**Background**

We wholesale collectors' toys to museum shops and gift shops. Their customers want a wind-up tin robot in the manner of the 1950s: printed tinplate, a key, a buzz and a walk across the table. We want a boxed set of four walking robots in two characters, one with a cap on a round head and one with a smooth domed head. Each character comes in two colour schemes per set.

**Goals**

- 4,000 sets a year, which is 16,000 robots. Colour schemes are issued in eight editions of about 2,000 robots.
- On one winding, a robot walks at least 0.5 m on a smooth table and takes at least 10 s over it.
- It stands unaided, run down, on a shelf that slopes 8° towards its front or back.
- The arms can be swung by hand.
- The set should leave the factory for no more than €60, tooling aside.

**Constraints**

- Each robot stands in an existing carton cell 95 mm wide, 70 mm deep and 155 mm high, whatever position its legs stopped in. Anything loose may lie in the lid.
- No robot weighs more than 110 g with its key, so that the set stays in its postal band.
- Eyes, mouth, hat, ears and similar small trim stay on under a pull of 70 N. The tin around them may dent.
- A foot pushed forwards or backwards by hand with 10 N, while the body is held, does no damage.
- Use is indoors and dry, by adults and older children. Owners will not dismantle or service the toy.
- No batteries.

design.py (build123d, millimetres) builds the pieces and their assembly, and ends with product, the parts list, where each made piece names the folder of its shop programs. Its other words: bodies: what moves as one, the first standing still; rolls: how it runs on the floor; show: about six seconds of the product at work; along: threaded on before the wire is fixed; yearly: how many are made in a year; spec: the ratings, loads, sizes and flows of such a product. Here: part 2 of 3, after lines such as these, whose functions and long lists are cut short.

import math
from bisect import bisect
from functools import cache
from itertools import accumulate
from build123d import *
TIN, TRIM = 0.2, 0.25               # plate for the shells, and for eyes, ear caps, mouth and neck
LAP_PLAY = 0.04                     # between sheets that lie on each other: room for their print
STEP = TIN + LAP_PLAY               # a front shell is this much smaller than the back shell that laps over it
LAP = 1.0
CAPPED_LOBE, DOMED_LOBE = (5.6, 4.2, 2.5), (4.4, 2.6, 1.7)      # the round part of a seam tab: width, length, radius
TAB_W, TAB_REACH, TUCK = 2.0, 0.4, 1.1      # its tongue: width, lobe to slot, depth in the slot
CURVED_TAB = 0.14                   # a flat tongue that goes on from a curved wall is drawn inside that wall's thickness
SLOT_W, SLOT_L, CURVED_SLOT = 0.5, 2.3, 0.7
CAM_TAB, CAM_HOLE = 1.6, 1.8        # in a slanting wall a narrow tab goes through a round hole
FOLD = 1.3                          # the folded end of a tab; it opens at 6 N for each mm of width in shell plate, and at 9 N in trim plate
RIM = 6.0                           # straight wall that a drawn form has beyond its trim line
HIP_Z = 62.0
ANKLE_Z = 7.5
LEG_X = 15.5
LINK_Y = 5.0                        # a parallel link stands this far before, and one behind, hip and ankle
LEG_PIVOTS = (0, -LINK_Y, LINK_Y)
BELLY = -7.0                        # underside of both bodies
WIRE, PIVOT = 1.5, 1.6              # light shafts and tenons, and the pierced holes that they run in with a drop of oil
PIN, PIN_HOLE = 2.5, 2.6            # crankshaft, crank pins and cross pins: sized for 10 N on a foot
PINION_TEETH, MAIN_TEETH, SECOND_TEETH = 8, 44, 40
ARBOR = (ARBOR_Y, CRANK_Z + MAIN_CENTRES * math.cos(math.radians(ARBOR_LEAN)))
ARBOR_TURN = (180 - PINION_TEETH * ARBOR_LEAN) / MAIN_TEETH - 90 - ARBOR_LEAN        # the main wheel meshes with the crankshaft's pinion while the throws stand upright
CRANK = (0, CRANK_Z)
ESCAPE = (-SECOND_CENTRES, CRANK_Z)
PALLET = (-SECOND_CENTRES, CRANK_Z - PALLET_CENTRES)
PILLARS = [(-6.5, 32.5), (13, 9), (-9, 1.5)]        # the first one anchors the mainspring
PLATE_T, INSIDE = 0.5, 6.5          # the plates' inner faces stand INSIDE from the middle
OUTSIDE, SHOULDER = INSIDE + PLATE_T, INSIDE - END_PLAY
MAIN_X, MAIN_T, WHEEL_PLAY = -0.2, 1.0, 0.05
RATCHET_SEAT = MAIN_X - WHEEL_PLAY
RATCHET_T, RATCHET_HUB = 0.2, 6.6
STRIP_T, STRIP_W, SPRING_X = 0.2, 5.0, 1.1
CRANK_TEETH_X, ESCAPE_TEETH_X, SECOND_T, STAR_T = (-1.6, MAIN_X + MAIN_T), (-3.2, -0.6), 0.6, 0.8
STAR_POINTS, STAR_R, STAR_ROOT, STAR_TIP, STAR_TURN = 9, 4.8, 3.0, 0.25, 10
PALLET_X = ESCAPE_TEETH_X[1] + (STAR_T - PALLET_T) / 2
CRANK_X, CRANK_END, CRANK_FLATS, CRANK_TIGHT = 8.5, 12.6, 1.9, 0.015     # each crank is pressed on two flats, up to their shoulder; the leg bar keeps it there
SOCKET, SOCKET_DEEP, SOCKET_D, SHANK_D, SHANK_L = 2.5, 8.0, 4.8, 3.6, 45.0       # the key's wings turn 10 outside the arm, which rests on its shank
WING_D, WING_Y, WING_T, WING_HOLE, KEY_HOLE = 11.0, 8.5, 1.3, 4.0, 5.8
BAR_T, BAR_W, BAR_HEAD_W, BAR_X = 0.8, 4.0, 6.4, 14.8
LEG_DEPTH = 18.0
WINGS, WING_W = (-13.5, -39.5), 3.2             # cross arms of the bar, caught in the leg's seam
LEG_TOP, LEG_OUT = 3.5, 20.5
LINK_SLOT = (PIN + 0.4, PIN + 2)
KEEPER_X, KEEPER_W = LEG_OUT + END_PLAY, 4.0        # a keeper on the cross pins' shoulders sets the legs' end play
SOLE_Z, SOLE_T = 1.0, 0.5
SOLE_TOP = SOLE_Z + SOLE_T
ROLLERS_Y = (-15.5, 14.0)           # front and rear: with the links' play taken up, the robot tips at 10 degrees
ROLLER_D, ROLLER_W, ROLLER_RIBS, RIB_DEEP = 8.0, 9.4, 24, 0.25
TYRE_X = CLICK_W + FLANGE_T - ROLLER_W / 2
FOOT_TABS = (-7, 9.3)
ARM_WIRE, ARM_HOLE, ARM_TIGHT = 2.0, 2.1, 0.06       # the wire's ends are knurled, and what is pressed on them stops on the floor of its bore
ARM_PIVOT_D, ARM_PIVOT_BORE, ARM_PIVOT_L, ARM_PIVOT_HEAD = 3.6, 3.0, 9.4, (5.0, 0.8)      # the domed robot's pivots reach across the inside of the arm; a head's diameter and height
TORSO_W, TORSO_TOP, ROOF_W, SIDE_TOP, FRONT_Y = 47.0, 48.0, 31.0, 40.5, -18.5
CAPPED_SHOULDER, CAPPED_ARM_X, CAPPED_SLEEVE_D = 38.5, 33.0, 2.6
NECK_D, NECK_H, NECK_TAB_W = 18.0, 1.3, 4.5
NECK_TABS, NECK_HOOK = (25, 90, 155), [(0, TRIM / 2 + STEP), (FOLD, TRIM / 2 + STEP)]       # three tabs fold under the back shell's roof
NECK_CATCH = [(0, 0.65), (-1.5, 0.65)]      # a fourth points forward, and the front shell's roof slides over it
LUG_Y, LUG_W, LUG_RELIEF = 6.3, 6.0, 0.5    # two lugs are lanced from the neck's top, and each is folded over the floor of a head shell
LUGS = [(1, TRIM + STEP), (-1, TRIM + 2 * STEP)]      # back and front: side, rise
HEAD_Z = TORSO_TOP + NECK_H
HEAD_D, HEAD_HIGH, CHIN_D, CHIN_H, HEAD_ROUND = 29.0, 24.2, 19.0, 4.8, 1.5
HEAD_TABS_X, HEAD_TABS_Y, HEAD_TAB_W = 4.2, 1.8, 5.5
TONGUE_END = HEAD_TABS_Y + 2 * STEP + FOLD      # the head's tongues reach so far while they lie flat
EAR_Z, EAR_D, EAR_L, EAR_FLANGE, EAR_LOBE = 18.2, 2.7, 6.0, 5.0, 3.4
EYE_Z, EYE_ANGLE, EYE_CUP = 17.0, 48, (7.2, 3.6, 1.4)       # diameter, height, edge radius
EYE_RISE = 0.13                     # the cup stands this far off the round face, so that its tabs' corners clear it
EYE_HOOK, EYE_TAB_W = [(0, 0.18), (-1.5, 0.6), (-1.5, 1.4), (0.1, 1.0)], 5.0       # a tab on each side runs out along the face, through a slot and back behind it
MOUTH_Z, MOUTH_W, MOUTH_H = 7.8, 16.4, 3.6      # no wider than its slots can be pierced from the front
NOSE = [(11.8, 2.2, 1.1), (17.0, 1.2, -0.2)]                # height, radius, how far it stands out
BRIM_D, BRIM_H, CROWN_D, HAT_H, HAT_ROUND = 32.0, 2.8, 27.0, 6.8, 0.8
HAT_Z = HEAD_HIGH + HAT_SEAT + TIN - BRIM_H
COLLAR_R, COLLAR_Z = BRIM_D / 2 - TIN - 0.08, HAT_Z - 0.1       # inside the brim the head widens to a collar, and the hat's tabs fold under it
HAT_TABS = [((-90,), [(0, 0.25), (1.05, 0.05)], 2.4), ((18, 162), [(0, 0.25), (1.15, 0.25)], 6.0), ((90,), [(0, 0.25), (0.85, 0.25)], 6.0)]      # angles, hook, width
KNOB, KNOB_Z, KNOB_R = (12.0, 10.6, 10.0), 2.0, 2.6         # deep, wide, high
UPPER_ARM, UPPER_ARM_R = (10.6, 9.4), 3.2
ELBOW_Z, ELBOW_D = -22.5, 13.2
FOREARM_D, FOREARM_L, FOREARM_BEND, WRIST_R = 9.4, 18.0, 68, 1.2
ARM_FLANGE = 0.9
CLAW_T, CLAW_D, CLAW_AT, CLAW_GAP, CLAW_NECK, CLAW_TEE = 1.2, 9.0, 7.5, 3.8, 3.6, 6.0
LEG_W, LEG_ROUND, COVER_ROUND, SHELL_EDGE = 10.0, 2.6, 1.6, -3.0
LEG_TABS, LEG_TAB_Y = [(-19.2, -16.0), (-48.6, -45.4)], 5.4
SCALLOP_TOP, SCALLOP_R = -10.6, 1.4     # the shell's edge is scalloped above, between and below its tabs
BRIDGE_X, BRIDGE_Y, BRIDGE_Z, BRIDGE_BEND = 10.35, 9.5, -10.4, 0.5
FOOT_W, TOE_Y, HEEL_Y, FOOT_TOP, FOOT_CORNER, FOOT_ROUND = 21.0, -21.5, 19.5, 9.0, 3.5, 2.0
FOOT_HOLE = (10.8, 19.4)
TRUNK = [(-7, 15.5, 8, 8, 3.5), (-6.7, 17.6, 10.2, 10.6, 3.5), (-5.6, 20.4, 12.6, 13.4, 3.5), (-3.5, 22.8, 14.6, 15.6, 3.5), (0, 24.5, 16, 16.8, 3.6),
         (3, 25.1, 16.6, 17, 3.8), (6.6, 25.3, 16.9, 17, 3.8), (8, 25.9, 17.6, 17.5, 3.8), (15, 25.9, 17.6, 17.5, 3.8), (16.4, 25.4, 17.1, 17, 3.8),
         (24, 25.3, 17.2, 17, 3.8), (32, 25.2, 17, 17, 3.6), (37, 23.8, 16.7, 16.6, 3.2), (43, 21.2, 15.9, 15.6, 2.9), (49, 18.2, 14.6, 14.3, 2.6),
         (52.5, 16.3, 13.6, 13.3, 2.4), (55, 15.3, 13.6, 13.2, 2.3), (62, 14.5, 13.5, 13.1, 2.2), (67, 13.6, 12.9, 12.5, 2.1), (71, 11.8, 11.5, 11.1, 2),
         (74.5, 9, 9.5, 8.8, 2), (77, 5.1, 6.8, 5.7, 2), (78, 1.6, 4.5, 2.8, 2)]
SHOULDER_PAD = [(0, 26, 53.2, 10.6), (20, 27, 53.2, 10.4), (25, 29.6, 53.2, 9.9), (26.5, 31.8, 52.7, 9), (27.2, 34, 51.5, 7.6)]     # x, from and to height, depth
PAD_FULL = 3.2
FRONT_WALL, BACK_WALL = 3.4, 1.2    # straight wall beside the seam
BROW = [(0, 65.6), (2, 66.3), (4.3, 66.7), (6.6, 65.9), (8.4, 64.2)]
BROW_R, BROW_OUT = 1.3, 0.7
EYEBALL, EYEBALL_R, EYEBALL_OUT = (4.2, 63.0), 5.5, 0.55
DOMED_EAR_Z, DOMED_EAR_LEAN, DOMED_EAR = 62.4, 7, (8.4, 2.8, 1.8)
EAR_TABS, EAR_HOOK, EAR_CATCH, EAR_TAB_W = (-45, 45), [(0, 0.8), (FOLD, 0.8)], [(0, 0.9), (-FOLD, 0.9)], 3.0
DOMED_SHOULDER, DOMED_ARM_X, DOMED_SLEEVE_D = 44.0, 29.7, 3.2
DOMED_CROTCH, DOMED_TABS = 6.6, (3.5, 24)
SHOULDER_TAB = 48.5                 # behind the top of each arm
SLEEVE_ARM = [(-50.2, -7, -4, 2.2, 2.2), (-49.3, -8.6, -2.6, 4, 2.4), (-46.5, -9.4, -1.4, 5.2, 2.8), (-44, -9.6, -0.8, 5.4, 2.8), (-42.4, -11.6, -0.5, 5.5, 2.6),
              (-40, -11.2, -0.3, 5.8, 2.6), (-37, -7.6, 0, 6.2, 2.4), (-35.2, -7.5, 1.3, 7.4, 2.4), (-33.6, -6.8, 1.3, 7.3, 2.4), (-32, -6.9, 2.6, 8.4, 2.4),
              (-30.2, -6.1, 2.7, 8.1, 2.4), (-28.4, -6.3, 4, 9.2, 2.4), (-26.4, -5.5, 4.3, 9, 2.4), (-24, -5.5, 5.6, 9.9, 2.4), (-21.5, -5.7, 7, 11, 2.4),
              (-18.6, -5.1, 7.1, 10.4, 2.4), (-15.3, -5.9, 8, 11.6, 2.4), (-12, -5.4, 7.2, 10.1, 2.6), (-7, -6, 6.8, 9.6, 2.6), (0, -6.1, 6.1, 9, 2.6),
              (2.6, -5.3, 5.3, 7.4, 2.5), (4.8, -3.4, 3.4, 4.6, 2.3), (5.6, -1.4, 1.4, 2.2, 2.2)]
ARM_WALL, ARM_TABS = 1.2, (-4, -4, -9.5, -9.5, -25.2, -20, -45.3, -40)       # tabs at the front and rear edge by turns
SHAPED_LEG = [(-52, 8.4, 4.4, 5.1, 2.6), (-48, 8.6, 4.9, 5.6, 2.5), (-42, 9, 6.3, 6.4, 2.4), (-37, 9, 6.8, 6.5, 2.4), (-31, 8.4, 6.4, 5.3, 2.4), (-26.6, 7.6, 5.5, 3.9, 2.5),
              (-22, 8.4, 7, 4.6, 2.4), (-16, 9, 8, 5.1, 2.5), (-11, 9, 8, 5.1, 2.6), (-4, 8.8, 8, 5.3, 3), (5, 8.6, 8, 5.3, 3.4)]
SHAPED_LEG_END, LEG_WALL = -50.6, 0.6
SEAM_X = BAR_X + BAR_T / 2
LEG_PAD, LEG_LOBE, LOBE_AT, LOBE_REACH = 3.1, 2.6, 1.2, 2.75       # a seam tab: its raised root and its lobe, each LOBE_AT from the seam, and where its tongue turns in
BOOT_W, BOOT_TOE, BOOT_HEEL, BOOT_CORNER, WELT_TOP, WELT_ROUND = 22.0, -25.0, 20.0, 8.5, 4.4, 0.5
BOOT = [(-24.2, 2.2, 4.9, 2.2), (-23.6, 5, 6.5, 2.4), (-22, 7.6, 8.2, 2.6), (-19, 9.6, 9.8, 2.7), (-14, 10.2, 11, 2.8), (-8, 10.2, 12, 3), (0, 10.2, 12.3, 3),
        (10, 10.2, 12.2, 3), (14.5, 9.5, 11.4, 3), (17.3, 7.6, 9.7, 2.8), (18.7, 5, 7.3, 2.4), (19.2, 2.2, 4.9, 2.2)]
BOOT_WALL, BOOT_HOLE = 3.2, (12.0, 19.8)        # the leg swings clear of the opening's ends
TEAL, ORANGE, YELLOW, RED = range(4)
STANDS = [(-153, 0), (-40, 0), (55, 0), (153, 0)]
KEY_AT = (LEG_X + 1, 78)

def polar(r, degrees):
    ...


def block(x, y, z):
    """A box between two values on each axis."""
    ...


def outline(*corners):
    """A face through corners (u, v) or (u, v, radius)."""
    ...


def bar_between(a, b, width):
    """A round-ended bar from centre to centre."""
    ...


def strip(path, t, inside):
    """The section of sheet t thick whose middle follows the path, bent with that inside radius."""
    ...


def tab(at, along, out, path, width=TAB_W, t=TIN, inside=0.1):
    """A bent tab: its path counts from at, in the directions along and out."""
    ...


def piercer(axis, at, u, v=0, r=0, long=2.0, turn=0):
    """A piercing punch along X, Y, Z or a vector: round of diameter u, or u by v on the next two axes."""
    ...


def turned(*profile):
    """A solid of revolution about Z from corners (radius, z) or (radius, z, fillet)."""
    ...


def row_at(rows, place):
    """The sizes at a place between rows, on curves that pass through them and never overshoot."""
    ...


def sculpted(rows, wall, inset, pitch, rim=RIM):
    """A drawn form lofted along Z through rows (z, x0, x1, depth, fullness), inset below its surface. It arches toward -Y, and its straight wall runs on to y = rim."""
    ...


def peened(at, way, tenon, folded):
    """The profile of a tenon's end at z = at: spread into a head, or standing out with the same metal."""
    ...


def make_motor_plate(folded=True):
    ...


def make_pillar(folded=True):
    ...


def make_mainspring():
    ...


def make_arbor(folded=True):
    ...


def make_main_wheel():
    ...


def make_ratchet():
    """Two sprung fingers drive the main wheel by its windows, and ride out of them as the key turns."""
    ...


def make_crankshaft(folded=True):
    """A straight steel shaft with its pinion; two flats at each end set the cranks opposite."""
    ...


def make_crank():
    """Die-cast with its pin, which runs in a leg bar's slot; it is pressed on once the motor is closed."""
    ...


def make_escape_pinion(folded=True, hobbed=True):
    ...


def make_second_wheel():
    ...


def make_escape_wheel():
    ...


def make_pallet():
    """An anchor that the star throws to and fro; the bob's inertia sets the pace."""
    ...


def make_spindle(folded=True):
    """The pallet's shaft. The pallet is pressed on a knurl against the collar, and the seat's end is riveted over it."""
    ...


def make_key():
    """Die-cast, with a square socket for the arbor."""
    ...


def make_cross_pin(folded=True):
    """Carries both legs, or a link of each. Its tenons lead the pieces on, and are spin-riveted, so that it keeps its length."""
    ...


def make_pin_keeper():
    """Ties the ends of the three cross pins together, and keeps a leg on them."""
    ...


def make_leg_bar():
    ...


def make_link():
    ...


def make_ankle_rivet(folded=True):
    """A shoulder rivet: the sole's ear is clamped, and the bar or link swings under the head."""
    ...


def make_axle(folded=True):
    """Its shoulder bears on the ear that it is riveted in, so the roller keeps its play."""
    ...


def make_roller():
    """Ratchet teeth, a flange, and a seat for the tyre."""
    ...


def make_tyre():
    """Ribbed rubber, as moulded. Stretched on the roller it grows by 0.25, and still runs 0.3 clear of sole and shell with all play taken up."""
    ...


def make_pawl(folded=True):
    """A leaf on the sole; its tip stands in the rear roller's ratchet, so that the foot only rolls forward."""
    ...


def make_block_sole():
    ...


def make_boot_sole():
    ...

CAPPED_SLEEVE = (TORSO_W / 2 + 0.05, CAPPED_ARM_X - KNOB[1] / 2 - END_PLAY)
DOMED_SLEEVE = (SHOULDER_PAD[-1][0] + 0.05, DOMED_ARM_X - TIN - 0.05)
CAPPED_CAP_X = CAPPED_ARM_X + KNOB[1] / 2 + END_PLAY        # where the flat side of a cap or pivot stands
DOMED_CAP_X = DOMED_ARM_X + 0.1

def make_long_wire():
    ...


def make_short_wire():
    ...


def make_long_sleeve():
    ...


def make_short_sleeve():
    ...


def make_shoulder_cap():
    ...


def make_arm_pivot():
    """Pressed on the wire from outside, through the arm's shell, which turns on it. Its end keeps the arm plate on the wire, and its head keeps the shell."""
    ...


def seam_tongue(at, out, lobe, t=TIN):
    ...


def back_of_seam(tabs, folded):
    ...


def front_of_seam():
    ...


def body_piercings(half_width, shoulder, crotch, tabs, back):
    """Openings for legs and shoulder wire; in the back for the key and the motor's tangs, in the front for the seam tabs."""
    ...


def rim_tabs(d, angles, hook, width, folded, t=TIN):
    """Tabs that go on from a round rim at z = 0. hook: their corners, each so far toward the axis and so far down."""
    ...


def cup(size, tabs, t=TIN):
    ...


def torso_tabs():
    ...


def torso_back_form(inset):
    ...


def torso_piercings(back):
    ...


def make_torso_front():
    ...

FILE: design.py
def make_torso_back(folded=True):
    with BuildPart() as shell:      # its facets repeat the front's
        add(torso_back_form(0))
        add(torso_back_form(TIN), mode=Mode.SUBTRACT)
        add(back_of_seam(torso_tabs(), folded), mode=Mode.INTERSECT)
        if folded:
            add([seam_tongue(*place) for place in torso_tabs()])
        add(torso_piercings(True), mode=Mode.SUBTRACT)
    return shell.part


NECK = (NECK_D, NECK_H - LAP_PLAY, 0.6)


def lug_lance(side, rise, folded):
    """The cut round three sides of a lug that lies flat, or the window that it leaves once it stands."""
    root, length = LUG_Y + LUG_RELIEF, LUG_RELIEF + rise + FOLD - 0.2
    cut = piercer("Z", (0, side * (root - (length + LUG_RELIEF) / 2), NECK_H), LUG_W + 2 * LUG_RELIEF, length + LUG_RELIEF, 0.2)
    if not folded:
        cut = (cut - piercer("Z", (0, side * root, NECK_H), LUG_W, 2 * length)).solid()
        cut.label = "Z"
    return cut


def neck_piercings(folded=False):
    slots = [piercer("Z", (s * HEAD_TABS_X, HEAD_TABS_Y, NECK_H), HEAD_TAB_W + 0.3, SLOT_W) for s in (1, -1)]
    return slots + [lug_lance(*lug, folded) for lug in LUGS]


def neck_tabs(folded):
    return rim_tabs(NECK_D, NECK_TABS, NECK_HOOK, NECK_TAB_W, folded, TRIM) + rim_tabs(NECK_D, [-90], NECK_CATCH, NECK_TAB_W, folded, TRIM)


def make_neck(folded=True):
    """Its lugs are pushed up before it goes on, and folded outward through the head's open top."""
    with BuildPart() as neck:
        add(cup(NECK, neck_tabs(folded), TRIM))
        add(neck_piercings(folded), mode=Mode.SUBTRACT)
        if folded:
            add([tab((0, s * LUG_Y, NECK[1] - TRIM / 2), (0, s, 0), (0, 0, 1), [(LUG_RELIEF, 0), (0, 0), (0, rise), (FOLD, rise)], LUG_W, TRIM) for s, rise in LUGS])
    return neck.part


@cache
def head_form(inset):
    """Half of the round head with its conical chin and its collar; z = 0 is its floor."""
    def half(side, centre, straight):
        section = Plane.XZ.offset(centre) * outline((0, side[0][1]), *side, (0, side[-1][1])).face()
        whole = Plane.XZ.offset(centre) * outline(*side, *((-p[0], *p[1:]) for p in side[::-1])).face()
        return Solid.revolve(section, -180, Axis((0, -centre, 0), (0, 0, 1))) + Solid.extrude(whole, Vector(0, straight, 0))

    slope, top = math.atan2(CHIN_H, (HEAD_D - CHIN_D) / 2), HEAD_HIGH + 2 + inset
    side = [(CHIN_D / 2 - inset * math.tan(slope / 2), inset, HEAD_ROUND - inset), (HEAD_D / 2 - inset, CHIN_H + inset * math.tan(math.pi / 4 - slope / 2), 2 * HEAD_ROUND - inset),
            (HEAD_D / 2 - inset, top)]
    collar = [(COLLAR_R - inset, COLLAR_Z + inset, 0.55 - inset), (COLLAR_R - inset, top)]
    return half(side, LAP / 2, RIM + inset) + half(collar, 0, RIM + inset - LAP / 2)


def head_front_form(inset):
    face = -LAP / 2 - HEAD_D / 2 + STEP
    (low, r0), (high, r1) = ((Vector(0, face + r - out, z), r - inset) for z, r, out in NOSE)
    length = (high - low).length
    lean = math.degrees(math.asin((r0 - r1) / length))
    with BuildPart(mode=Mode.PRIVATE) as nose:
        with BuildSketch(Plane.XZ):
            with BuildLine():
                tip = RadiusArc((0, -r0), polar(r0, lean), -r0)
                Line(tip @ 1, Vector(0, length) + polar(r1, lean))
                root = RadiusArc(Vector(0, length) + polar(r1, lean), (0, length + r1), -r1)
                Line(root @ 1, tip @ 0)
            make_face()
        revolve(axis=Axis.Z)
    return head_form(STEP + inset) + Plane(low, x_dir=(0, (high - low).Z, -(high - low).Y), z_dir=high - low) * nose.part


def head_back_form(inset):
    return head_form(inset).rotate(Axis.Z, 180)


def head_trim(back, folded=True):
    """Each shell ends at the seam, but for a lobe round either ear; two tongues go on from the front shell's floor."""
    way = -1 if back else 1
    keep = block((-20, 20), (way * LAP / 2, -way * 20), (-1, HEAD_HIGH)) + piercer("X", (0, -LAP / 2, EAR_Z), EAR_LOBE, long=40)
    if not back:
        reach = HEAD_TABS_Y - 0.3 if folded else TONGUE_END
        keep += [block((s * HEAD_TABS_X - HEAD_TAB_W / 2, s * HEAD_TABS_X + HEAD_TAB_W / 2), (0, reach), (-1, 1)) for s in (1, -1)]
    return keep


def eye_places():
    return [Plane(polar(HEAD_D / 2 - STEP + EYE_RISE, a - 90) + Vector(0, -LAP / 2, EYE_Z), x_dir=polar(1, a), z_dir=polar(1, a - 90)).location for a in (EYE_ANGLE, -EYE_ANGLE)]


def head_piercings(back):
    wall = HEAD_D / 2 - STEP - TIN / 2
    cuts = [piercer("X", (s * HEAD_D / 2, -LAP / 2, EAR_Z), PIVOT) for s in (1, -1)]
    cuts.append(piercer("Z", (0, LUG_Y if back else -LUG_Y, 0), LUG_W + 0.3, SLOT_W))       # for the neck's lug
    if back:        # windows that the tongues swing down through
        near, far = HEAD_TABS_Y - SLOT_W / 2, TONGUE_END + 0.3
        return cuts + [piercer("Z", (s * HEAD_TABS_X, (near + far) / 2, 0), HEAD_TAB_W + 0.3, far - near) for s in (1, -1)]
    aside = math.degrees(math.asin((EYE_CUP[0] / 2 - EYE_HOOK[1][0] - 0.48) / wall))
    for s in (1, -1):
        near, far = (polar(wall, s * (EYE_ANGLE + a) - 90) + Vector(0, -LAP / 2, EYE_Z) for a in (-aside, aside))
        cuts += [piercer("Y", near, EYE_TAB_W + 0.4, 1.3), piercer("X", far, 1.3, EYE_TAB_W + 0.4)]
        cuts.append(piercer("Y", (s * (MOUTH_W - TRIM) / 2, mouth_end(wall) - LAP / 2, MOUTH_Z), MOUTH_H + 0.3, SLOT_W))
    return cuts


def make_head_front(folded=True):
    with BuildPart() as shell:
        add(head_front_form(0))
        add(head_front_form(TIN), mode=Mode.SUBTRACT)
        add(head_trim(False, folded), mode=Mode.INTERSECT)
        if folded:      # the tongues are pushed down through the back shell's floor; the neck is slipped over them, and they are folded inside it
            top, under = STEP + TIN / 2, -STEP - LAP_PLAY - TIN / 2
            add([tab((s * HEAD_TABS_X, HEAD_TABS_Y, 0), (0, 1, 0), (0, 0, 1), [(-0.5, top), (0, top), (0, under), (FOLD, under)], HEAD_TAB_W) for s in (1, -1)])
        add(head_piercings(False), mode=Mode.SUBTRACT)
    return shell.part


def make_head_back():
    with BuildPart() as shell:
        add(head_back_form(0))
        add(head_back_form(TIN), mode=Mode.SUBTRACT)
        add(head_trim(True), mode=Mode.INTERSECT)
        add(head_piercings(True), mode=Mode.SUBTRACT)
    return shell.part


def hat_form(inset):
    return turned((0, -RIM - inset), (BRIM_D / 2 - inset, -RIM - inset), (BRIM_D / 2 - inset, BRIM_H - inset, HAT_ROUND - inset), (CROWN_D / 2 - inset, BRIM_H - inset, 0.4 + inset),
                  (CROWN_D / 2 - 0.3 - inset, HAT_H - inset, 1.5 * HAT_ROUND - inset), (0, HAT_H - inset))


def hat_tabs(folded):
    return [one for angles, hook, width in HAT_TABS for one in rim_tabs(BRIM_D, angles, hook, width, folded)]


def make_hat(folded=True):
    with BuildPart() as hat:
        add(hat_form(0))
        add(hat_form(TIN), mode=Mode.SUBTRACT)
        split(bisect_by=Plane.XY)
        add(hat_tabs(folded))
    return hat.part


def eye_tabs(folded):
    return rim_tabs(EYE_CUP[0], (0, 180), EYE_HOOK, EYE_TAB_W, folded, TRIM)


def make_eye(folded=True):
    return cup(EYE_CUP, eye_tabs(folded), TRIM)


def make_ear_pin(folded=True):
    """Clinches both head shells together."""
    with BuildPart() as pin:
        add(turned(*peened(-STEP - TIN, -1, WIRE, folded)[::-1], (WIRE / 2, 0), (EAR_D / 2, 0), (EAR_D / 2, EAR_L - 0.7, 0.6), (EAR_FLANGE / 2, EAR_L - 0.7, 0.25), (EAR_FLANGE / 2, EAR_L, 0.4), (0, EAR_L)))
    return pin.part


def mouth_form(inset):
    r, half = HEAD_D / 2 - STEP + LAP_PLAY + TRIM - inset, MOUTH_W / 2 - inset
    with BuildPart(mode=Mode.PRIVATE) as form:
        with BuildSketch() as shape:
            Circle(r)
            with Locations((0, -r - 1)):
                Rectangle(2 * half, r - 5 + 2 * inset, align=(Align.CENTER, Align.MIN), mode=Mode.INTERSECT)
            fillet(shape.vertices().group_by(Axis.Y)[0], 2 * TRIM - inset)
        extrude(amount=MOUTH_H / 2 + 1 + inset, both=True)
    return form.part


def mouth_end(r, back=0):
    """The y at which an end of the mouth, or a place so far back from it, meets a circle about the head's axis."""
    return -math.sqrt(r ** 2 - ((MOUTH_W - TRIM) / 2 - back) ** 2)


MOUTH_BEHIND = HEAD_D / 2 - STEP - TIN - 0.1 - TRIM / 2        # the radius on which its hooks lie


def mouth_trim(folded):
    return block((-20, 20), (-20, mouth_end(MOUTH_BEHIND) + (-0.5 if folded else FOLD - 0.4)), (-MOUTH_H / 2, MOUTH_H / 2))


def make_mouth(folded=True):
    """Lies close on the face, so that no nail gets under it; its ends go through slots at full height and are hooked back."""
    with BuildPart() as mouth:
        add(mouth_form(0))
        add(mouth_form(TRIM), mode=Mode.SUBTRACT)
        add(mouth_trim(folded), mode=Mode.INTERSECT)
        if folded:
            corner, back = mouth_end(MOUTH_BEHIND), 0.8 * FOLD
            path = [(corner - 0.5, 0), (corner, 0), (mouth_end(MOUTH_BEHIND, back), -back)]
            add([tab((s * (MOUTH_W - TRIM) / 2, 0, 0), (0, 1, 0), (s, 0, 0), path, MOUTH_H, TRIM) for s in (1, -1)])
    return mouth.part


def forearm_plane():
    """At the wrist, with Z along the forearm."""
    way = Vector(-math.sin(math.radians(FOREARM_BEND)), -math.cos(math.radians(FOREARM_BEND)))
    return Plane(Vector(0, ELBOW_Z) + way * FOREARM_L, x_dir=(0, 0, 1), z_dir=way)


@cache
def arm_body(inset):
    """Shoulder knob, upper arm, elbow and forearm; they lie in XY, with the shoulder's axis along Z."""
    with BuildPart(mode=Mode.PRIVATE) as knob:
        with Locations((0, KNOB_Z)):
            Box(KNOB[0] - 2 * inset, KNOB[2] - 2 * inset, KNOB[1] - 2 * inset)
        fillet(knob.edges(), KNOB_R - inset)
    with BuildPart(mode=Mode.PRIVATE) as body:
        with BuildSketch(Plane.XZ):
            RectangleRounded(UPPER_ARM[0] - 2 * inset, UPPER_ARM[1] - 2 * inset, UPPER_ARM_R - inset)
        extrude(amount=-ELBOW_Z)
        add(knob.part)
        add(Pos(0, ELBOW_Z) * Rot(90, 0, 0) * Rot(0, 0, -90) * Solid.make_sphere(ELBOW_D / 2 - inset))
        add(forearm_plane() * Rot(0, 0, 180) * turned((0, -FOREARM_L), (FOREARM_D / 2 - inset, -FOREARM_L), (FOREARM_D / 2 - inset, -inset, WRIST_R - inset), (0, -inset)))
    return body.part


def arm_flange():
    wrist, out = forearm_plane(), ARM_FLANGE
    with BuildSketch(mode=Mode.PRIVATE) as shape:
        with Locations((0, KNOB_Z)):
            RectangleRounded(KNOB[0] + 2 * out, KNOB[2] + 2 * out, KNOB_R + out)
        Rectangle(UPPER_ARM[0] + 2 * out, -ELBOW_Z, align=(Align.CENTER, Align.MAX))
        with Locations((0, ELBOW_Z)):
            Circle(ELBOW_D / 2 + out)
        with Locations(Pos(wrist.origin + wrist.z_dir * (out - FOREARM_L) / 2) * Rot(0, 0, -FOREARM_BEND)):
            RectangleRounded(FOREARM_D + 2 * out, FOREARM_L + out, WRIST_R + out)
    return shape.sketch


def arm_tabs():
    """On the flange's edge, each with its outward direction."""
    wrist = forearm_plane()
    below = Vector(-wrist.z_dir.Y, wrist.z_dir.X)
    return [(Vector(0, KNOB_Z + KNOB[2] / 2 + ARM_FLANGE), Vector(0, 1)), (Vector(KNOB[0] / 2 + ARM_FLANGE, KNOB_Z), Vector(1, 0)),
            *((Vector(s * (UPPER_ARM[0] / 2 + ARM_FLANGE), ELBOW_Z / 2), Vector(s, 0)) for s in (1, -1)),
            *((wrist.origin - wrist.z_dir * 5 + below * (s * (FOREARM_D / 2 + ARM_FLANGE)), below * s) for s in (1, -1))]


def arm_half_form(side, tabs):
    """The outside of one arm half before it is hollowed: its bulge on a flange, with flat tabs if it has any."""
    with BuildPart(mode=Mode.PRIVATE) as form:
        add(arm_body(0))
        split(bisect_by=Plane.XY.offset(side * TIN / 2), keep=Keep.TOP if side > 0 else Keep.BOTTOM)
        extrude(arm_flange(), amount=TIN, dir=(0, 0, side))
        if tabs:
            add([tab(at, out, (0, 0, 1), [(-0.3, side * TIN / 2), (1.6, side * TIN / 2)], TAB_W + 1) for at, out in arm_tabs()])
    return form.part


def arm_half_piercings(side):
    wrist = forearm_plane()
    return [piercer("Z", (0, 0, side * KNOB[1] / 2), ARM_HOLE),
            piercer("Z", wrist.origin + wrist.z_dir * 0.5, CLAW_NECK + 0.06, 2 + 2 * ARM_FLANGE, long=CLAW_T + 0.04, turn=-FOREARM_BEND)]


def arm_half(side, tabs, folded):
    with BuildPart() as half:
        add(arm_half_form(side, tabs and not folded))
        add(arm_body(TIN), mode=Mode.SUBTRACT)
        if tabs and folded:
            over = -side * (TIN * 1.5 + LAP_PLAY)
            add([tab(at, out, (0, 0, 1), [(-0.3, side * TIN / 2), (0.45, side * TIN / 2), (0.45, over), (0.15 - ARM_FLANGE, over)], TAB_W + 1, inside=0.1) for at, out in arm_tabs()])
        add(arm_half_piercings(side), mode=Mode.SUBTRACT)
    return half.part


def make_arm_tab_half(folded=True):
    return arm_half(1, True, folded)


def make_arm_plain_half():
    return arm_half(-1, False, True)


def make_claw():
    """An open spanner; the tee on its neck is caught behind the wrist, which lies at x = 0."""
    with BuildPart() as claw:
        with BuildSketch() as shape:
            with Locations((CLAW_AT, 0)):
                Ellipse(CLAW_D / 2 + 1, CLAW_D / 2)
            add(bar_between((CLAW_AT, 0), (CLAW_AT + CLAW_D, 0), CLAW_GAP), mode=Mode.SUBTRACT)
            fillet(shape.vertices().group_by(Axis.X)[-1], 0.6)
            Rectangle(2 * (CLAW_AT - CLAW_GAP), CLAW_NECK)
            with Locations((-TIN - LAP_PLAY - CLAW_NECK / 2, 0)):
                RectangleRounded(CLAW_NECK, CLAW_TEE, 0.6)
            with Locations((ARM_FLANGE + LAP_PLAY + 0.7, 0)):
                RectangleRounded(1.4, CLAW_NECK + 1.2, 0.6)
        extrude(amount=CLAW_T / 2, both=True)
    return claw.part


def leg_holes():
    """For the hip pin, and slots for the link pins on either side of it."""
    return [piercer("X", (0, 0, 0), PIN_HOLE, long=20), *(piercer("X", (0, s * LINK_Y, 0), *LINK_SLOT, LINK_SLOT[0] / 2 - 0.01, 20) for s in (1, -1))]


LEG_END = FOOT_TOP + 0.05 - HIP_Z


def make_leg_shell(folded=True):
    """A channel open to the inside (-X); two pairs of tabs wrap round the cover."""
    x, y = LEG_W / 2 - TIN / 2, LEG_DEPTH / 2 - TIN / 2
    with BuildPart() as shell:
        with BuildSketch(Plane.XY.offset(LEG_END)):
            add(strip([(SHELL_EDGE, -y), (x, -y), (x, y), (SHELL_EDGE, y)], TIN, LEG_ROUND - TIN))
        extrude(amount=LEG_TOP - LEG_END, dir=(0, 0, 1))
        ends = sorted([LEG_END - SCALLOP_R, *LEG_TABS[0], *LEG_TABS[1], SCALLOP_TOP])
        with BuildSketch(Plane.XZ):
            for low, high in zip(ends[::2], ends[1::2]):
                with Locations((SHELL_EDGE + SCALLOP_R, low)):
                    RectangleRounded(LEG_W, high - low, SCALLOP_R, align=(Align.MAX, Align.MIN))
        extrude(amount=LEG_DEPTH, both=True, mode=Mode.SUBTRACT)
        wrap = x + y - LEG_TAB_Y - (2 - math.pi / 2) * (COVER_ROUND + STEP - TIN / 2)
        path = [(SHELL_EDGE, y), (-x, y), (-x, LEG_TAB_Y)] if folded else [(SHELL_EDGE, y), (-wrap, y)]
        add([tab((0, 0, (a + b) / 2), (1, 0, 0), (0, s, 0), path, b - a, inside=COVER_ROUND + LAP_PLAY) for a, b in LEG_TABS for s in (1, -1)])
        add([block((-LEG_W, BAR_X - LEG_X + BAR_T / 2 + 0.02), (-LEG_DEPTH, LEG_DEPTH), (z - WING_W / 2 - 0.03, z + WING_W / 2 + 0.03)) for z in WINGS], mode=Mode.SUBTRACT)
        add(leg_holes(), mode=Mode.SUBTRACT)
    return shell.part


def make_leg_cover():
    x, y, edge = STEP + TIN / 2 - LEG_W / 2, LEG_DEPTH / 2 - STEP - TIN / 2, BAR_X - LEG_X - BAR_T / 2 - 0.02
    with BuildPart() as cover:
        with BuildSketch(Plane.XY.offset(LEG_END)):
            add(strip([(edge, -y), (x, -y), (x, y), (edge, y)], TIN, COVER_ROUND - TIN))
        extrude(amount=LEG_TOP - LEG_END, dir=(0, 0, 1))
        add(leg_holes(), mode=Mode.SUBTRACT)
    return cover.part


def make_hip_bridge():
    """Closes the crotch and spaces the legs; it hangs on the cross pins."""
    middle, x, y, flat = BRIDGE_Z + TIN / 2, BRIDGE_X - TIN / 2, BRIDGE_Y - TIN / 2, BRIDGE_BEND + TIN + 0.4
    with BuildPart() as bridge:
        add(tab((0, 0, 0), (1, 0, 0), (0, 0, 1), [(-x, LEG_TOP - 1), (-x, middle), (x, middle), (x, LEG_TOP - 1)], 2 * (BRIDGE_Y - flat), inside=BRIDGE_BEND))
        fillet(bridge.edges().filter_by(Axis.X).group_by(Axis.Z)[-1], 1.5)
        add(tab((0, 0, 0), (0, 1, 0), (0, 0, 1), [(-y, BELLY - LAP_PLAY), (-y, middle), (y, middle), (y, BELLY - LAP_PLAY)], 2 * (BRIDGE_X - flat), inside=BRIDGE_BEND))
        add([piercer("X", (0, y, 0), PIN_HOLE, long=30) for y in LEG_PIVOTS], mode=Mode.SUBTRACT)
    return bridge.part


def foot_tabs(width, folded):
    """Four tabs that pass the sole's notches and fold under it."""
    under = -SOLE_T - LAP_PLAY - TIN / 2
    path = [(0, 0.2), (0, under), (-FOLD - 0.5, under)] if folded else [(0, 0.2), (0, under - FOLD - 0.4)]
    return [tab((s * (width - TIN) / 2, y, SOLE_TOP), (s, 0, 0), (0, 0, 1), path) for s in (1, -1) for y in FOOT_TABS]


def foot_form(inset):
    with BuildPart(mode=Mode.PRIVATE) as form:
        with BuildSketch(Plane.XY.offset(-RIM - inset)):
            with Locations((0, (TOE_Y + HEEL_Y) / 2)):
                RectangleRounded(FOOT_W - 2 * inset, HEEL_Y - TOE_Y - 2 * inset, FOOT_CORNER - inset)
        extrude(amount=FOOT_TOP + RIM)
        fillet(form.edges().group_by(Axis.Z)[-1], FOOT_ROUND - inset)
    return form.part


def foot_piercings():
    return [piercer("Z", (0, 0, FOOT_TOP), *FOOT_HOLE, 1.5)]


def make_foot(folded=True):
    with BuildPart() as foot:
        add(foot_form(0))
        add(foot_form(TIN), mode=Mode.SUBTRACT)
        split(bisect_by=Plane.XY.offset(SOLE_TOP))
        add(foot_tabs(FOOT_W, folded))
        add(foot_piercings(), mode=Mode.SUBTRACT)
    return foot.part


# ======== Domed robot

def trunk_rows(back):
    return [(z, -half, half, depths[back], full) for z, half, *depths, full in TRUNK]


def on_face(x, z):
    """The point of the front shell's outside at x and z, and the direction out of it."""
    def depth(x, z):
        _, _, half, deep, full = row_at(trunk_rows(False), z)
        return FRONT_WALL + (deep - FRONT_WALL) * (1 - abs(x / half) ** full) ** (1 / full)
    out = Vector((depth(x - 0.1, z) - depth(x + 0.1, z)) / 0.2, -1, (depth(x, z - 0.1) - depth(x, z + 0.1)) / 0.2).normalized()
    return Vector(x, -depth(x, z), z) - out * STEP, out


@cache
def body_form(back, inset):
    """Head, trunk and belt in one loft, with a pad for each shoulder."""
    wall = BACK_WALL if back else FRONT_WALL
    pads = [(s * x, -top, -low, deep, PAD_FULL) for s, rows in ((-1, SHOULDER_PAD[:0:-1]), (1, SHOULDER_PAD)) for x, low, top, deep in rows]
    return sculpted(trunk_rows(back), wall, inset, 1.3) + Rot(0, 90, 0) * sculpted(pads, wall, inset, 1.6, RIM - 0.5)


def body_back_form(inset):
    return body_form(True, inset).rotate(Axis.Z, 180)


@cache
def body_front_form(inset):
    """With the raised brow, and a shallow boss under it for each eye."""
    form = body_form(False, STEP + inset)
    line = [on_face(s * x, z) for s, points in ((-1, BROW[:0:-1]), (1, BROW)) for x, z in points]
    ends = [on_face(s * (BROW[-1][0] + 0.9), BROW[-1][1] - 1.3) for s in (-1, 1)]
    path = Edge.make_spline([ends[0][0] - ends[0][1] * (BROW_R + 0.9), *(p - out * (BROW_R - BROW_OUT) for p, out in line), ends[1][0] - ends[1][1] * (BROW_R + 0.9)])
    brow = Solid.make_loft([Wire.make_circle(BROW_R - inset, Plane(path @ (k / 30), x_dir=Vector(0, 1, 0) - (path % (k / 30)) * (path % (k / 30)).Y, z_dir=path % (k / 30))) for k in range(31)])
    eyes = [Pos(p - out * (EYEBALL_R - EYEBALL_OUT)) * Rot(0, 0, 90) * Solid.make_sphere(EYEBALL_R - inset) for p, out in (on_face(s * EYEBALL[0], EYEBALL[1]) for s in (1, -1))]
    for boss in (*eyes, brow):
        form += boss
    return form


def side_of(rows, z, column):
    """Where a form's straight wall stands at height z, and the direction out of it."""
    slope, way = (row_at(rows, z + 0.5)[column] - row_at(rows, z - 0.5)[column]), 1 if column == 2 else -1
    return Vector(row_at(rows, z)[column], 0, z), Vector(way, 0, -way * slope).normalized()


def body_tabs():
    tabs = [(*side_of(trunk_rows(True), z, column), DOMED_LOBE) for z in DOMED_TABS for column in (1, 2)]
    return tabs + [((s * SHOULDER_PAD[-1][0], 0, SHOULDER_TAB), (s, 0, 0), DOMED_LOBE) for s in (1, -1)]


def ear_places():
    half = row_at(trunk_rows(True), DOMED_EAR_Z)[2]
    return [Rot(0, 0, a) * Pos(half + 0.06, 0, DOMED_EAR_Z) * Rot(0, -DOMED_EAR_LEAN, 0) * Location(Plane.YZ) * Rot(0, 0, a) for a in (0, 180)]


def domed_piercings(back):
    """With two slots in the back for each ear cap, and a notch in the front that passes its catch."""
    half, r = row_at(trunk_rows(True), DOMED_EAR_Z)[2], DOMED_EAR[0] / 2
    if back:
        ears = [piercer("X", (s * half, polar(r - 0.3, a).X, DOMED_EAR_Z + polar(r - 0.3, a).Y), CURVED_SLOT + 0.2, EAR_TAB_W + 0.4, long=4, turn=a) for s in (1, -1) for a in EAR_TABS]
    else:
        ears = [piercer("X", (s * half, r / 2, DOMED_EAR_Z), 3 * r + 0.2, EAR_TAB_W + 0.4, 0.5, 4) for s in (1, -1)]
    return body_piercings(SHOULDER_PAD[-1][0], DOMED_SHOULDER, DOMED_CROTCH, body_tabs(), back) + ears


def make_body_front():
    with BuildPart() as shell:
        add(body_front_form(0))
        add(body_front_form(TIN), mode=Mode.SUBTRACT)
        add(front_of_seam(), mode=Mode.INTERSECT)
        add(domed_piercings(False), mode=Mode.SUBTRACT)
    return shell.part


def make_body_back(folded=True):
    with BuildPart() as shell:      # a little flatter than the front
        add(body_back_form(0))
        add(body_back_form(TIN), mode=Mode.SUBTRACT)
        add(back_of_seam(body_tabs(), folded), mode=Mode.INTERSECT)
        if folded:
            add([seam_tongue(at, out, lobe, TIN if Vector(at).Z == SHOULDER_TAB else CURVED_TAB) for at, out, lobe in body_tabs()])
        add(domed_piercings(True), mode=Mode.SUBTRACT)
    return shell.part


def ear_tabs(folded):
    return rim_tabs(DOMED_EAR[0], EAR_TABS, EAR_HOOK, EAR_TAB_W, folded, TRIM) + rim_tabs(DOMED_EAR[0], [180], EAR_CATCH, EAR_TAB_W, folded, TRIM)


def make_ear_cap(folded=True):
    """Sits over the head's seam. Two tabs are folded inside the open back shell; the third is bent forward, and the front shell slides over it."""
    return cup(DOMED_EAR, ear_tabs(folded), TRIM)

@cache
def sleeve_arm_form(inset):
    return sculpted(SLEEVE_ARM, ARM_WALL, inset, 0.8)


def sleeve_arm_tabs():
    return [side_of(SLEEVE_ARM, z, column) for z, column in zip(ARM_TABS, (1, 2) * 4)]


def sleeve_arm_trim(folded):
    stubs = [] if folded else [Plane(at, x_dir=(0, 1, 0), z_dir=out) * block((-1, TIN + FOLD), (-TAB_W / 2, TAB_W / 2), (-1, 1)) for at, out in sleeve_arm_tabs()]
    return block((-20, 20), (-20, 0), (-60, 10)) + stubs


def sleeve_arm_piercings(d=ARM_PIVOT_D + 0.1):
    """The shell's hole passes the pivot; the plate's passes only the wire."""
    return [piercer("Y", (0, -ARM_PIVOT_L / 2, 0), d, long=ARM_PIVOT_L + 2)]


def make_left_arm(folded=True):
    """Shoulder, elbow rings, ribbed forearm and mitten; it arches outward along -Y, and the robot's front is -X."""
    with BuildPart() as arm:
        add(sleeve_arm_form(0))
        add(sleeve_arm_form(TIN), mode=Mode.SUBTRACT)
        add(sleeve_arm_trim(folded), mode=Mode.INTERSECT)
        if folded:
            over = TIN * 1.5 + LAP_PLAY
            add([tab(at, (0, 1, 0), out, [(-0.2, -TIN / 2), (over, -TIN / 2), (over, -FOLD)], t=CURVED_TAB) for at, out in sleeve_arm_tabs()])
        add(sleeve_arm_piercings(), mode=Mode.SUBTRACT)
    return arm.part


def make_right_arm(folded=True):
    return mirror(make_left_arm(folded), Plane.YZ)


def make_arm_plate():
    """Closes either arm on the inside, and carries it on the shoulder wire."""
    with BuildPart() as plate:
        add(sleeve_arm_form(0))
        add(block((-20, 20), (0, TIN), (-60, 10)), mode=Mode.INTERSECT)
        add([Plane(at, x_dir=(0, 1, 0), z_dir=out) * block((-1, 1), (-SLOT_L / 2, SLOT_L / 2), (-0.35, 1)) for at, out in sleeve_arm_tabs()], mode=Mode.SUBTRACT)
        add(sleeve_arm_piercings(ARM_HOLE), mode=Mode.SUBTRACT)
    return plate.part


@cache
def shaped_leg_form(outer, inset):
    """The outer half has a raised root for each seam tab, which lifts the tab over the inner half."""
    with BuildPart(mode=Mode.PRIVATE) as form:
        add(sculpted([(z, -half, half, widths[outer], full) for z, half, *widths, full in SHAPED_LEG], LEG_WALL, inset, 2.5).rotate(Axis.Z, 90))
        if outer:
            with BuildSketch(Plane.XZ):
                add([bar_between((-RIM, z), (LOBE_AT, z), LEG_PAD - 2 * inset) for z in WINGS])
            extrude(amount=LEG_DEPTH / 2 + STEP - inset, both=True)
    return form.part


def shaped_leg_trim(outer, folded=True):
    with BuildPart(mode=Mode.PRIVATE) as keep:
        add(block((0, 20), (-20, 20), (SHAPED_LEG_END, LEG_TOP)))
        if outer:
            with BuildSketch(Plane.XZ):
                with Locations(*((-LOBE_AT, z) for z in WINGS)):
                    Circle(LEG_LOBE / 2)
                with Locations(*((0, z) for z in WINGS)):
                    Rectangle(LOBE_AT if folded else LOBE_REACH + TUCK, CAM_TAB, align=(Align.MAX, Align.CENTER))
            extrude(amount=20, both=True)
    return keep.part


def shaped_leg_piercings(outer):
    """Holes for the cross pins; in the inner half notches for the bar's wings, and windows that the tongues swing into."""
    places = [] if outer else [(s * LEG_DEPTH / 2, z) for s in (1, -1) for z in WINGS]
    notches = [piercer("Y", (0, *place), WING_W + 0.06, 2 * BAR_T + 0.04) for place in places]
    return leg_holes() + notches + [piercer("Y", (LOBE_REACH + TUCK / 2, *place), CAM_TAB + 0.2, TUCK + 0.3, long=4) for place in places]


def shaped_leg(outer, folded=True):
    """Thigh, knee and calf; the seam lies at x = 0. Four tabs of the outer half lie over the inner one, and are tucked into it from outside."""
    with BuildPart() as half:
        add(shaped_leg_form(outer, 0))
        add(shaped_leg_form(outer, TIN), mode=Mode.SUBTRACT)
        add(shaped_leg_trim(outer, folded), mode=Mode.INTERSECT)
        if outer and folded:
            path = [(LOBE_AT, 0), (LOBE_REACH, 0), (LOBE_REACH, -TUCK - TIN / 2)]
            add([tab((0, s * (LEG_DEPTH / 2 + STEP - TIN / 2), z), (-1, 0, 0), (0, s, 0), path, CAM_TAB) for s in (1, -1) for z in WINGS])
        add(shaped_leg_piercings(outer), mode=Mode.SUBTRACT)
    return half.part


def make_outer_leg(folded=True):
    return shaped_leg(True, folded)


def make_inner_leg():
    return shaped_leg(False)


@cache
def boot_form(inset):
    """A rounded shoe on a welt."""
    with BuildPart(mode=Mode.PRIVATE) as form:
        with BuildSketch(Plane.XY.offset(-RIM - inset)):
            with Locations((0, (BOOT_TOE + BOOT_HEEL) / 2)):
                RectangleRounded(BOOT_W - 2 * inset, BOOT_HEEL - BOOT_TOE - 2 * inset, BOOT_CORNER - inset)
        extrude(amount=WELT_TOP + RIM)
        fillet(form.edges().group_by(Axis.Z)[-1], WELT_ROUND - inset)
        add(Rot(-90, 0, 0) * sculpted([(y, -half, half, high, full) for y, half, high, full in BOOT], BOOT_WALL, inset, 1.3, 0))
    return form.part


def boot_piercings():
    return [piercer("Z", (0, 0, BOOT[6][2] - 1), *BOOT_HOLE, 2.5, 6)]


def make_boot(folded=True):
    with BuildPart() as boot:
        add(boot_form(0))
        add(boot_form(TIN), mode=Mode.SUBTRACT)
        split(bisect_by=Plane.XY.offset(SOLE_TOP))
        add(foot_tabs(BOOT_W, folded))
        add(boot_piercings(), mode=Mode.SUBTRACT)
    return boot.part


# ======== The set

ALL = (TEAL, ORANGE, YELLOW, RED)
CAPPED, DOMED = (TEAL, YELLOW), (ORANGE, RED)
SIDES = (1, -1)                     # the robot's left, then its right
HIP = Pos(0, 0, HIP_Z)
HEAD = HIP * Pos(0, 0, HEAD_Z)
HALF_TURN = Rot(0, 0, 180)


def across(x, at=(0, 0), turn=0, way=1):
    """A place at x and (y, z) whose Z points along the robot's x, or against it."""
    return Pos(x, *at) * Rot(0, 0, 90 - 90 * way) * Location(Plane.YZ) * Rot(0, 0, turn)


def on(robots, *places):
    """The same places on each of these robots."""
    return [Pos(*STANDS[robot]) * place for robot in robots for place in places]


def hanging(*parts):
    """The turn about x that brings a loose arm's weight under its shoulder."""
    moment = sum((part.center(CenterOf.MASS) * part.volume for part in parts), Vector())
    return Rot(math.degrees(math.atan2(-moment.Y, -moment.Z)), 0, 0)


if __name__ == "__main__":
    torso_front, torso_back, head_front, head_back = make_torso_front(), make_torso_back(), make_head_front(), make_head_back()
    neck, hat, eye, ear_pin, mouth = make_neck(), make_hat(), make_eye(), make_ear_pin(), make_mouth()
    tab_half, plain_half, claw = make_arm_tab_half(), make_arm_plain_half(), make_claw()
    leg_shell, leg_cover, hip_bridge, foot, block_sole = make_leg_shell(), make_leg_cover(), make_hip_bridge(), make_foot(), make_block_sole()
    body_front, body_back, ear_cap = make_body_front(), make_body_back(), make_ear_cap()
    left_arm, right_arm, arm_plate, arm_pivot = make_left_arm(), make_right_arm(), make_arm_plate(), make_arm_pivot()
    outer_leg, inner_leg, boot, boot_sole = make_outer_leg(), make_inner_leg(), make_boot(), make_boot_sole()
    motor_plate, pillar, mainspring, arbor, ratchet, main_wheel = make_motor_plate(), make_pillar(), make_mainspring(), make_arbor(), make_ratchet(), make_main_wheel()
    crankshaft, crank, second_wheel = make_crankshaft(), make_crank(), make_second_wheel()
    escape_pinion, escape_wheel, spindle, pallet, key = make_escape_pinion(), make_escape_wheel(), make_spindle(), make_pallet(), make_key()
    cross_pin, pin_keeper, leg_bar, link, ankle_rivet = make_cross_pin(), make_pin_keeper(), make_leg_bar(), make_link(), make_ankle_rivet()
    roller, tyre, axle, pawl = make_roller(), make_tyre(), make_axle(), make_pawl()
    long_wire, short_wire, long_sleeve, short_sleeve, shoulder_cap = make_long_wire(), make_short_wire(), make_long_sleeve(), make_short_sleeve(), make_shoulder_cap()

    wrist = Pos(forearm_plane().origin) * Rot(0, 0, -90 - FOREARM_BEND)
    claw_hang = hanging(*(across(0) * part for part in (tab_half, plain_half, wrist * claw)))
    claw_arms = [HIP * Pos(s * CAPPED_ARM_X, 0, CAPPED_SHOULDER) * claw_hang * across(0) for s in SIDES]
    mitten_hang = HIP * Pos(0, 0, DOMED_SHOULDER) * hanging(*(Rot(0, 0, 90) * part for part in (left_arm, arm_plate)))
    neck_at, hat_at, mouth_at = HIP * Pos(0, 0, TORSO_TOP + LAP_PLAY), HEAD * Pos(0, 0, HAT_Z), HEAD * Pos(0, -LAP / 2, MOUTH_Z)
    feet = [Pos(s * LEG_X, 0, 0) for s in SIDES]
    legs = [side * HIP * Pos(LEG_X, 0, 0) for side in (Pos(), HALF_TURN)]
    seams = [side * HIP * Pos(SEAM_X, 0, 0) for side in (Pos(), HALF_TURN)]
    axles = [at * across(0, (y, ROLLER_D / 2)) for at in feet for y in ROLLERS_Y]
    key_tip = math.degrees(math.asin((SOCKET_D - WING_T) / 2 / (WING_Y + WING_D / 2 - 0.1)))

    assembly = Compound(children=[
        *[at * torso_front for at in on([TEAL], HIP)],  # Green torso front
        *[at * torso_back for at in on([TEAL], HIP)],  # Green torso back
        *[at * neck for at in on([TEAL], neck_at)],  # Navy neck
        *[at * head_front for at in on([TEAL], HEAD)],  # Teal head front
        *[at * head_back for at in on([TEAL], HEAD)],  # Teal head back
        *[at * hat for at in on([TEAL], hat_at)],  # Navy hat
        *[at * mouth for at in on([TEAL], mouth_at)],  # Yellow mouth
        *[at * tab_half for at in on([TEAL], *claw_arms)],  # Teal tabbed arm half
        *[at * plain_half for at in on([TEAL], *claw_arms)],  # Teal plain arm half
        *[at * wrist * claw for at in on([TEAL], *claw_arms)],  # Cream claw
        *[at * leg_shell for at in on([TEAL], *legs)],  # Teal leg shell
        *[at * leg_cover for at in on([TEAL], *legs)],  # Teal leg cover
        *[at * hip_bridge for at in on([TEAL], HIP)],  # Teal hip bridge
        *[at * foot for at in on([TEAL], *feet)],  # Teal foot shell
        *[at * torso_front for at in on([YELLOW], HIP)],  # Yellow torso front
        *[at * torso_back for at in on([YELLOW], HIP)],  # Yellow torso back
        *[at * neck for at in on([YELLOW], neck_at)],  # Blue neck
        *[at * head_front for at in on([YELLOW], HEAD)],  # Grey head front
        *[at * head_back for at in on([YELLOW], HEAD)],  # Grey head back
        *[at * hat for at in on([YELLOW], hat_at)],  # Blue hat
        *[at * mouth for at in on([YELLOW], mouth_at)],  # White mouth
        *[at * tab_half for at in on([YELLOW], claw_arms[0])],  # Tan tabbed arm half
        *[at * plain_half for at in on([YELLOW], claw_arms[0])],  # Tan plain arm half
        *[at * tab_half for at in on([YELLOW], claw_arms[1])],  # Blue tabbed arm half
        *[at * plain_half for at in on([YELLOW], claw_arms[1])],  # Blue plain arm half
        *[at * wrist * claw for at in on([YELLOW], *claw_arms)],  # Grey claw
        *[at * leg_shell for at in on([YELLOW], *legs)],  # Pink leg shell
        *[at * leg_cover for at in on([YELLOW], *legs)],  # Pink leg cover
        *[at * hip_bridge for at in on([YELLOW], HIP)],  # Pink hip bridge
        *[at * foot for at in on([YELLOW], *feet)],  # Red foot shell
        *[at * eye for at in on(CAPPED, *(HEAD * place for place in eye_places()))],  # Eye cup
        *[at * ear_pin for at in on(CAPPED, *(HEAD * across(s * HEAD_D / 2, (-LAP / 2, EAR_Z), way=s) for s in SIDES))],  # Ear pin
        *[at * block_sole for at in on(CAPPED, *feet)],  # Block sole
        *[at * long_wire for at in on(CAPPED, HIP * across(0, (0, CAPPED_SHOULDER)))],  # Long shoulder wire
        *[at * long_sleeve for at in on(CAPPED, *(HIP * across(s * CAPPED_SLEEVE[0], (0, CAPPED_SHOULDER), way=s) for s in SIDES))],  # Long sleeve
        *[at * body_front for at in on([ORANGE], HIP)],  # Orange body front
        *[at * body_back for at in on([ORANGE], HIP)],  # Orange body back
        *[at * boot for at in on([ORANGE], *feet)],  # Black boot
        *[at * body_front for at in on([RED], HIP)],  # Red body front
        *[at * body_back for at in on([RED], HIP)],  # Red body back
        *[at * boot for at in on([RED], *feet)],  # Red boot
        *[at * ear_cap for at in on(DOMED, *(HIP * place for place in ear_places()))],  # Ear cap
        *[at * left_arm for at in on(DOMED, mitten_hang * Pos(DOMED_ARM_X, 0, 0) * Rot(0, 0, 90))],  # Left arm shell
        *[at * right_arm for at in on(DOMED, mitten_hang * Pos(-DOMED_ARM_X, 0, 0) * Rot(0, 0, -90))],  # Right arm shell
        *[at * arm_plate for at in on(DOMED, *(mitten_hang * Pos(x, 0, 0) * Rot(0, 0, 90) for x in (DOMED_ARM_X, TIN - DOMED_ARM_X)))],  # Arm plate
        *[at * outer_leg for at in on(DOMED, *seams)],  # Outer leg half
        *[at * HALF_TURN * inner_leg for at in on(DOMED, *seams)],  # Inner leg half
        *[at * boot_sole for at in on(DOMED, *feet)],  # Boot sole
        *[at * short_wire for at in on(DOMED, HIP * across(0, (0, DOMED_SHOULDER)))],  # Short shoulder wire
        *[at * short_sleeve for at in on(DOMED, *(HIP * across(s * DOMED_SLEEVE[0], (0, DOMED_SHOULDER), way=s) for s in SIDES))],  # Short sleeve
        *[at * shoulder_cap for at in on(CAPPED, *(HIP * across(s * CAPPED_CAP_X, (0, CAPPED_SHOULDER), way=s) for s in SIDES))],  # Shoulder cap
        *[at * arm_pivot for at in on(DOMED, *(HIP * across(s * DOMED_CAP_X, (0, DOMED_SHOULDER), way=s) for s in SIDES))],  # Arm pivot
        *[at * motor_plate for at in on(ALL, HIP * across(INSIDE), HIP * across(-OUTSIDE))],  # Motor plate
        *[at * pillar for at in on(ALL, *(HIP * across(0, place) for place in PILLARS))],  # Pillar
        *[at * mainspring for at in on(ALL, HIP * across(SPRING_X, ARBOR, ARBOR_TURN))],  # Mainspring
        *[at * arbor for at in on(ALL, HIP * across(0, ARBOR, ARBOR_TURN))],  # Winding arbor
        *[at * ratchet for at in on(ALL, HIP * across(RATCHET_SEAT - RATCHET_T, ARBOR, ARBOR_TURN))],  # Ratchet spring
        *[at * main_wheel for at in on(ALL, HIP * across(MAIN_X, ARBOR, ARBOR_TURN))],  # Main wheel
        *[at * crankshaft for at in on(ALL, HIP * across(0, CRANK))],  # Crankshaft
        *[at * crank for at in on(ALL, *(HIP * across(s * CRANK_X, CRANK, 90 - 90 * s, s) for s in SIDES))],  # Crank
        *[at * second_wheel for at in on(ALL, HIP * across(CRANK_TEETH_X[0] - SECOND_T, CRANK, 180 / SECOND_TEETH))],  # Second wheel
        *[at * escape_pinion for at in on(ALL, HIP * across(0, ESCAPE))],  # Escape pinion
        *[at * escape_wheel for at in on(ALL, HIP * across(ESCAPE_TEETH_X[1], ESCAPE, STAR_TURN))],  # Escape wheel
        *[at * spindle for at in on(ALL, HIP * across(0, PALLET))],  # Pallet spindle
        *[at * pallet for at in on(ALL, HIP * across(PALLET_X, PALLET))],  # Pallet
        *[at * cross_pin for at in on(ALL, *(HIP * across(0, (y, 0)) for y in LEG_PIVOTS))],  # Cross pin
        *[at * pin_keeper for at in on(ALL, *(HIP * across(s * KEEPER_X, way=s) for s in SIDES))],  # Pin keeper
        *[at * leg_bar for at in on(ALL, *(HIP * across(s * BAR_X) for s in SIDES))],  # Leg bar
        *[at * link for at in on(ALL, *(HIP * across(s * (2 * LEG_X - BAR_X), (y, 0)) for s in SIDES for y in LEG_PIVOTS[1:]))],  # Parallel link
        *[at * ankle_rivet for at in on(ALL, *(across(s * LEG_X, (y, ANKLE_Z), way=s * way) for s in SIDES for y, way in zip(LEG_PIVOTS, (-1, 1, 1))))],  # Ankle rivet
        *[at * roller for at in on(ALL, *axles)],  # Roller
        *[at * Pos(0, 0, TYRE_X) * tyre for at in on(ALL, *axles)],  # Tyre
        *[at * axle for at in on(ALL, *axles)],  # Roller axle
        *[at * Pos(0, 0, SOLE_TOP) * pawl for at in on(ALL, *feet)],  # Foot pawl
        *[at * key for at in on(ALL, Pos(*KEY_AT, SOCKET_D / 2) * Rot(0, 0, -90) * Rot(key_tip, 0, 0))],  # Key
    ])


# ======== The product

STEEL, SPRING, HEADED, BRASS = "steel DC01", "spring steel", "cold-heading steel C10C", "brass C260"       # tinplate is DC01 under its tin and print; leg bars and main wheel are of hard-rolled DC01, temper C590
SET, SPRUNG = {"set": True}, {"flexible": True}


def printed(name, folder, robots, each, colour, **words):
    return name, folder, robots, each, STEEL, f"{colour} paint", words


def bare(name, folder, robots, each, material, finish, **words):
    return name, folder, robots, each, material, finish, words


def capped_outside(robot, torso, collar, head, mouth, arms, claws, legs, feet):
    """The printed pieces of one capped robot; each colour is (name, shade)."""
    kinds = [("torso front", "torso_front", 1, torso, {}), ("torso back", "torso_back", 1, torso, SET), ("neck", "neck", 1, collar, SET), ("hat", "hat", 1, collar, SET),
             ("head front", "head_front", 1, head, SET), ("head back", "head_back", 1, head, {}), ("mouth", "mouth", 1, mouth, SET),
             *((f"{half} arm half", folder, 2 // len(arms), arm, words) for arm in arms for half, folder, words in (("tabbed", "arm_tab_half", SET), ("plain", "arm_plain_half", {}))),
             ("claw", "claw", 2, claws, {}), ("leg shell", "leg_shell", 2, legs, SET), ("leg cover", "leg_cover", 2, legs, {}), ("hip bridge", "hip_bridge", 1, legs, {}),
             ("foot shell", "foot", 2, feet, SET)]
    return [printed(f"{colour[0]} {name}", folder, [robot], each, colour[1], **words) for name, folder, each, colour, words in kinds]


def domed_outside(robot, body, boots):
    return [printed(f"{body[0]} body front", "body_front", [robot], 1, body[1]), printed(f"{body[0]} body back", "body_back", [robot], 1, body[1], **SET),
            printed(f"{boots[0]} boot", "boot", [robot], 2, boots[1], **SET)]


PIECES = [      # name, folder, robots, copies in each, material, finish, other words
    *capped_outside(TEAL, ("Green", "#c3cfa0"), ("Navy", "#2b4374"), ("Teal", "#12a3c0"), ("Yellow", "#f2cf4a"), [("Teal", "#0b4a60")], ("Cream", "#ebe8b8"), ("Teal", "#1b93b3"), ("Teal", "#0d5670")),
    *capped_outside(YELLOW, ("Yellow", "#eeb416"), ("Blue", "#3c9bdc"), ("Grey", "#b0a39c"), ("White", "#e4e6ec"), [("Tan", "#d2a674"), ("Blue", "#4a8fd0")], ("Grey", "#b3ada6"),
                    ("Pink", "#ee8f98"), ("Red", "#cb4f4f")),
    *domed_outside(ORANGE, ("Orange", "#ee8322"), ("Black", "#141414")),
    *domed_outside(RED, ("Red", "#d9503f"), ("Red", "#c33c3a")),
    printed("Eye cup", "eye", CAPPED, 2, "#1b2447", **SET),
    bare("Ear pin", "ear_pin", CAPPED, 2, BRASS, "brass", **SET),
    bare("Block sole", "block_sole", CAPPED, 2, STEEL, "zinc steel"),
    bare("Long shoulder wire", "long_wire", CAPPED, 1, HEADED, "zinc steel"),
    bare("Long sleeve", "long_sleeve", CAPPED, 2, BRASS, "nickel"),
    printed("Ear cap", "ear_cap", DOMED, 2, "#a8302c", **SET),
    printed("Left arm shell", "left_arm", DOMED, 1, "#e3bb14", **SET),
    printed("Right arm shell", "right_arm", DOMED, 1, "#e3bb14", **SET),
    printed("Arm plate", "arm_plate", DOMED, 2, "#e3bb14"),
    printed("Outer leg half", "outer_leg", DOMED, 2, "#141414", **SET),
    printed("Inner leg half", "inner_leg", DOMED, 2, "#141414"),
    bare("Boot sole", "boot_sole", DOMED, 2, STEEL, "zinc steel"),
    bare("Short shoulder wire", "short_wire", DOMED, 1, HEADED, "zinc steel"),
    bare("Short sleeve", "short_sleeve", DOMED, 2, BRASS, "nickel"),
    bare("Shoulder cap", "shoulder_cap", CAPPED, 2, BRASS, "brass"),
    bare("Arm pivot", "arm_pivot", DOMED, 2, BRASS, "brass"),
    bare("Motor plate", "motor_plate", ALL, 2, STEEL, "zinc steel", **SET),
    bare("Pillar", "pillar", ALL, len(PILLARS), HEADED, "zinc steel", **SET),
    bare("Mainspring", "mainspring", ALL, 1, SPRING, "blackened steel", **SPRUNG),
    bare("Winding arbor", "arbor", ALL, 1, HEADED, "zinc steel", **SET),
    bare("Ratchet spring", "ratchet", ALL, 1, SPRING, "blackened steel", **SPRUNG),
    bare("Main wheel", "main_wheel", ALL, 1, STEEL, "zinc steel"),
    bare("Crankshaft", "crankshaft", ALL, 1, HEADED, "zinc steel", **SET),
    bare("Crank", "crank", ALL, 2, "zinc", "zinc"),
    bare("Second wheel", "second_wheel", ALL, 1, STEEL, "zinc steel"),
    bare("Escape pinion", "escape_pinion", ALL, 1, BRASS, "brass", **SET),
    bare("Escape wheel", "escape_wheel", ALL, 1, BRASS, "brass"),
    bare("Pallet spindle", "spindle", ALL, 1, HEADED, "zinc steel", **SET),
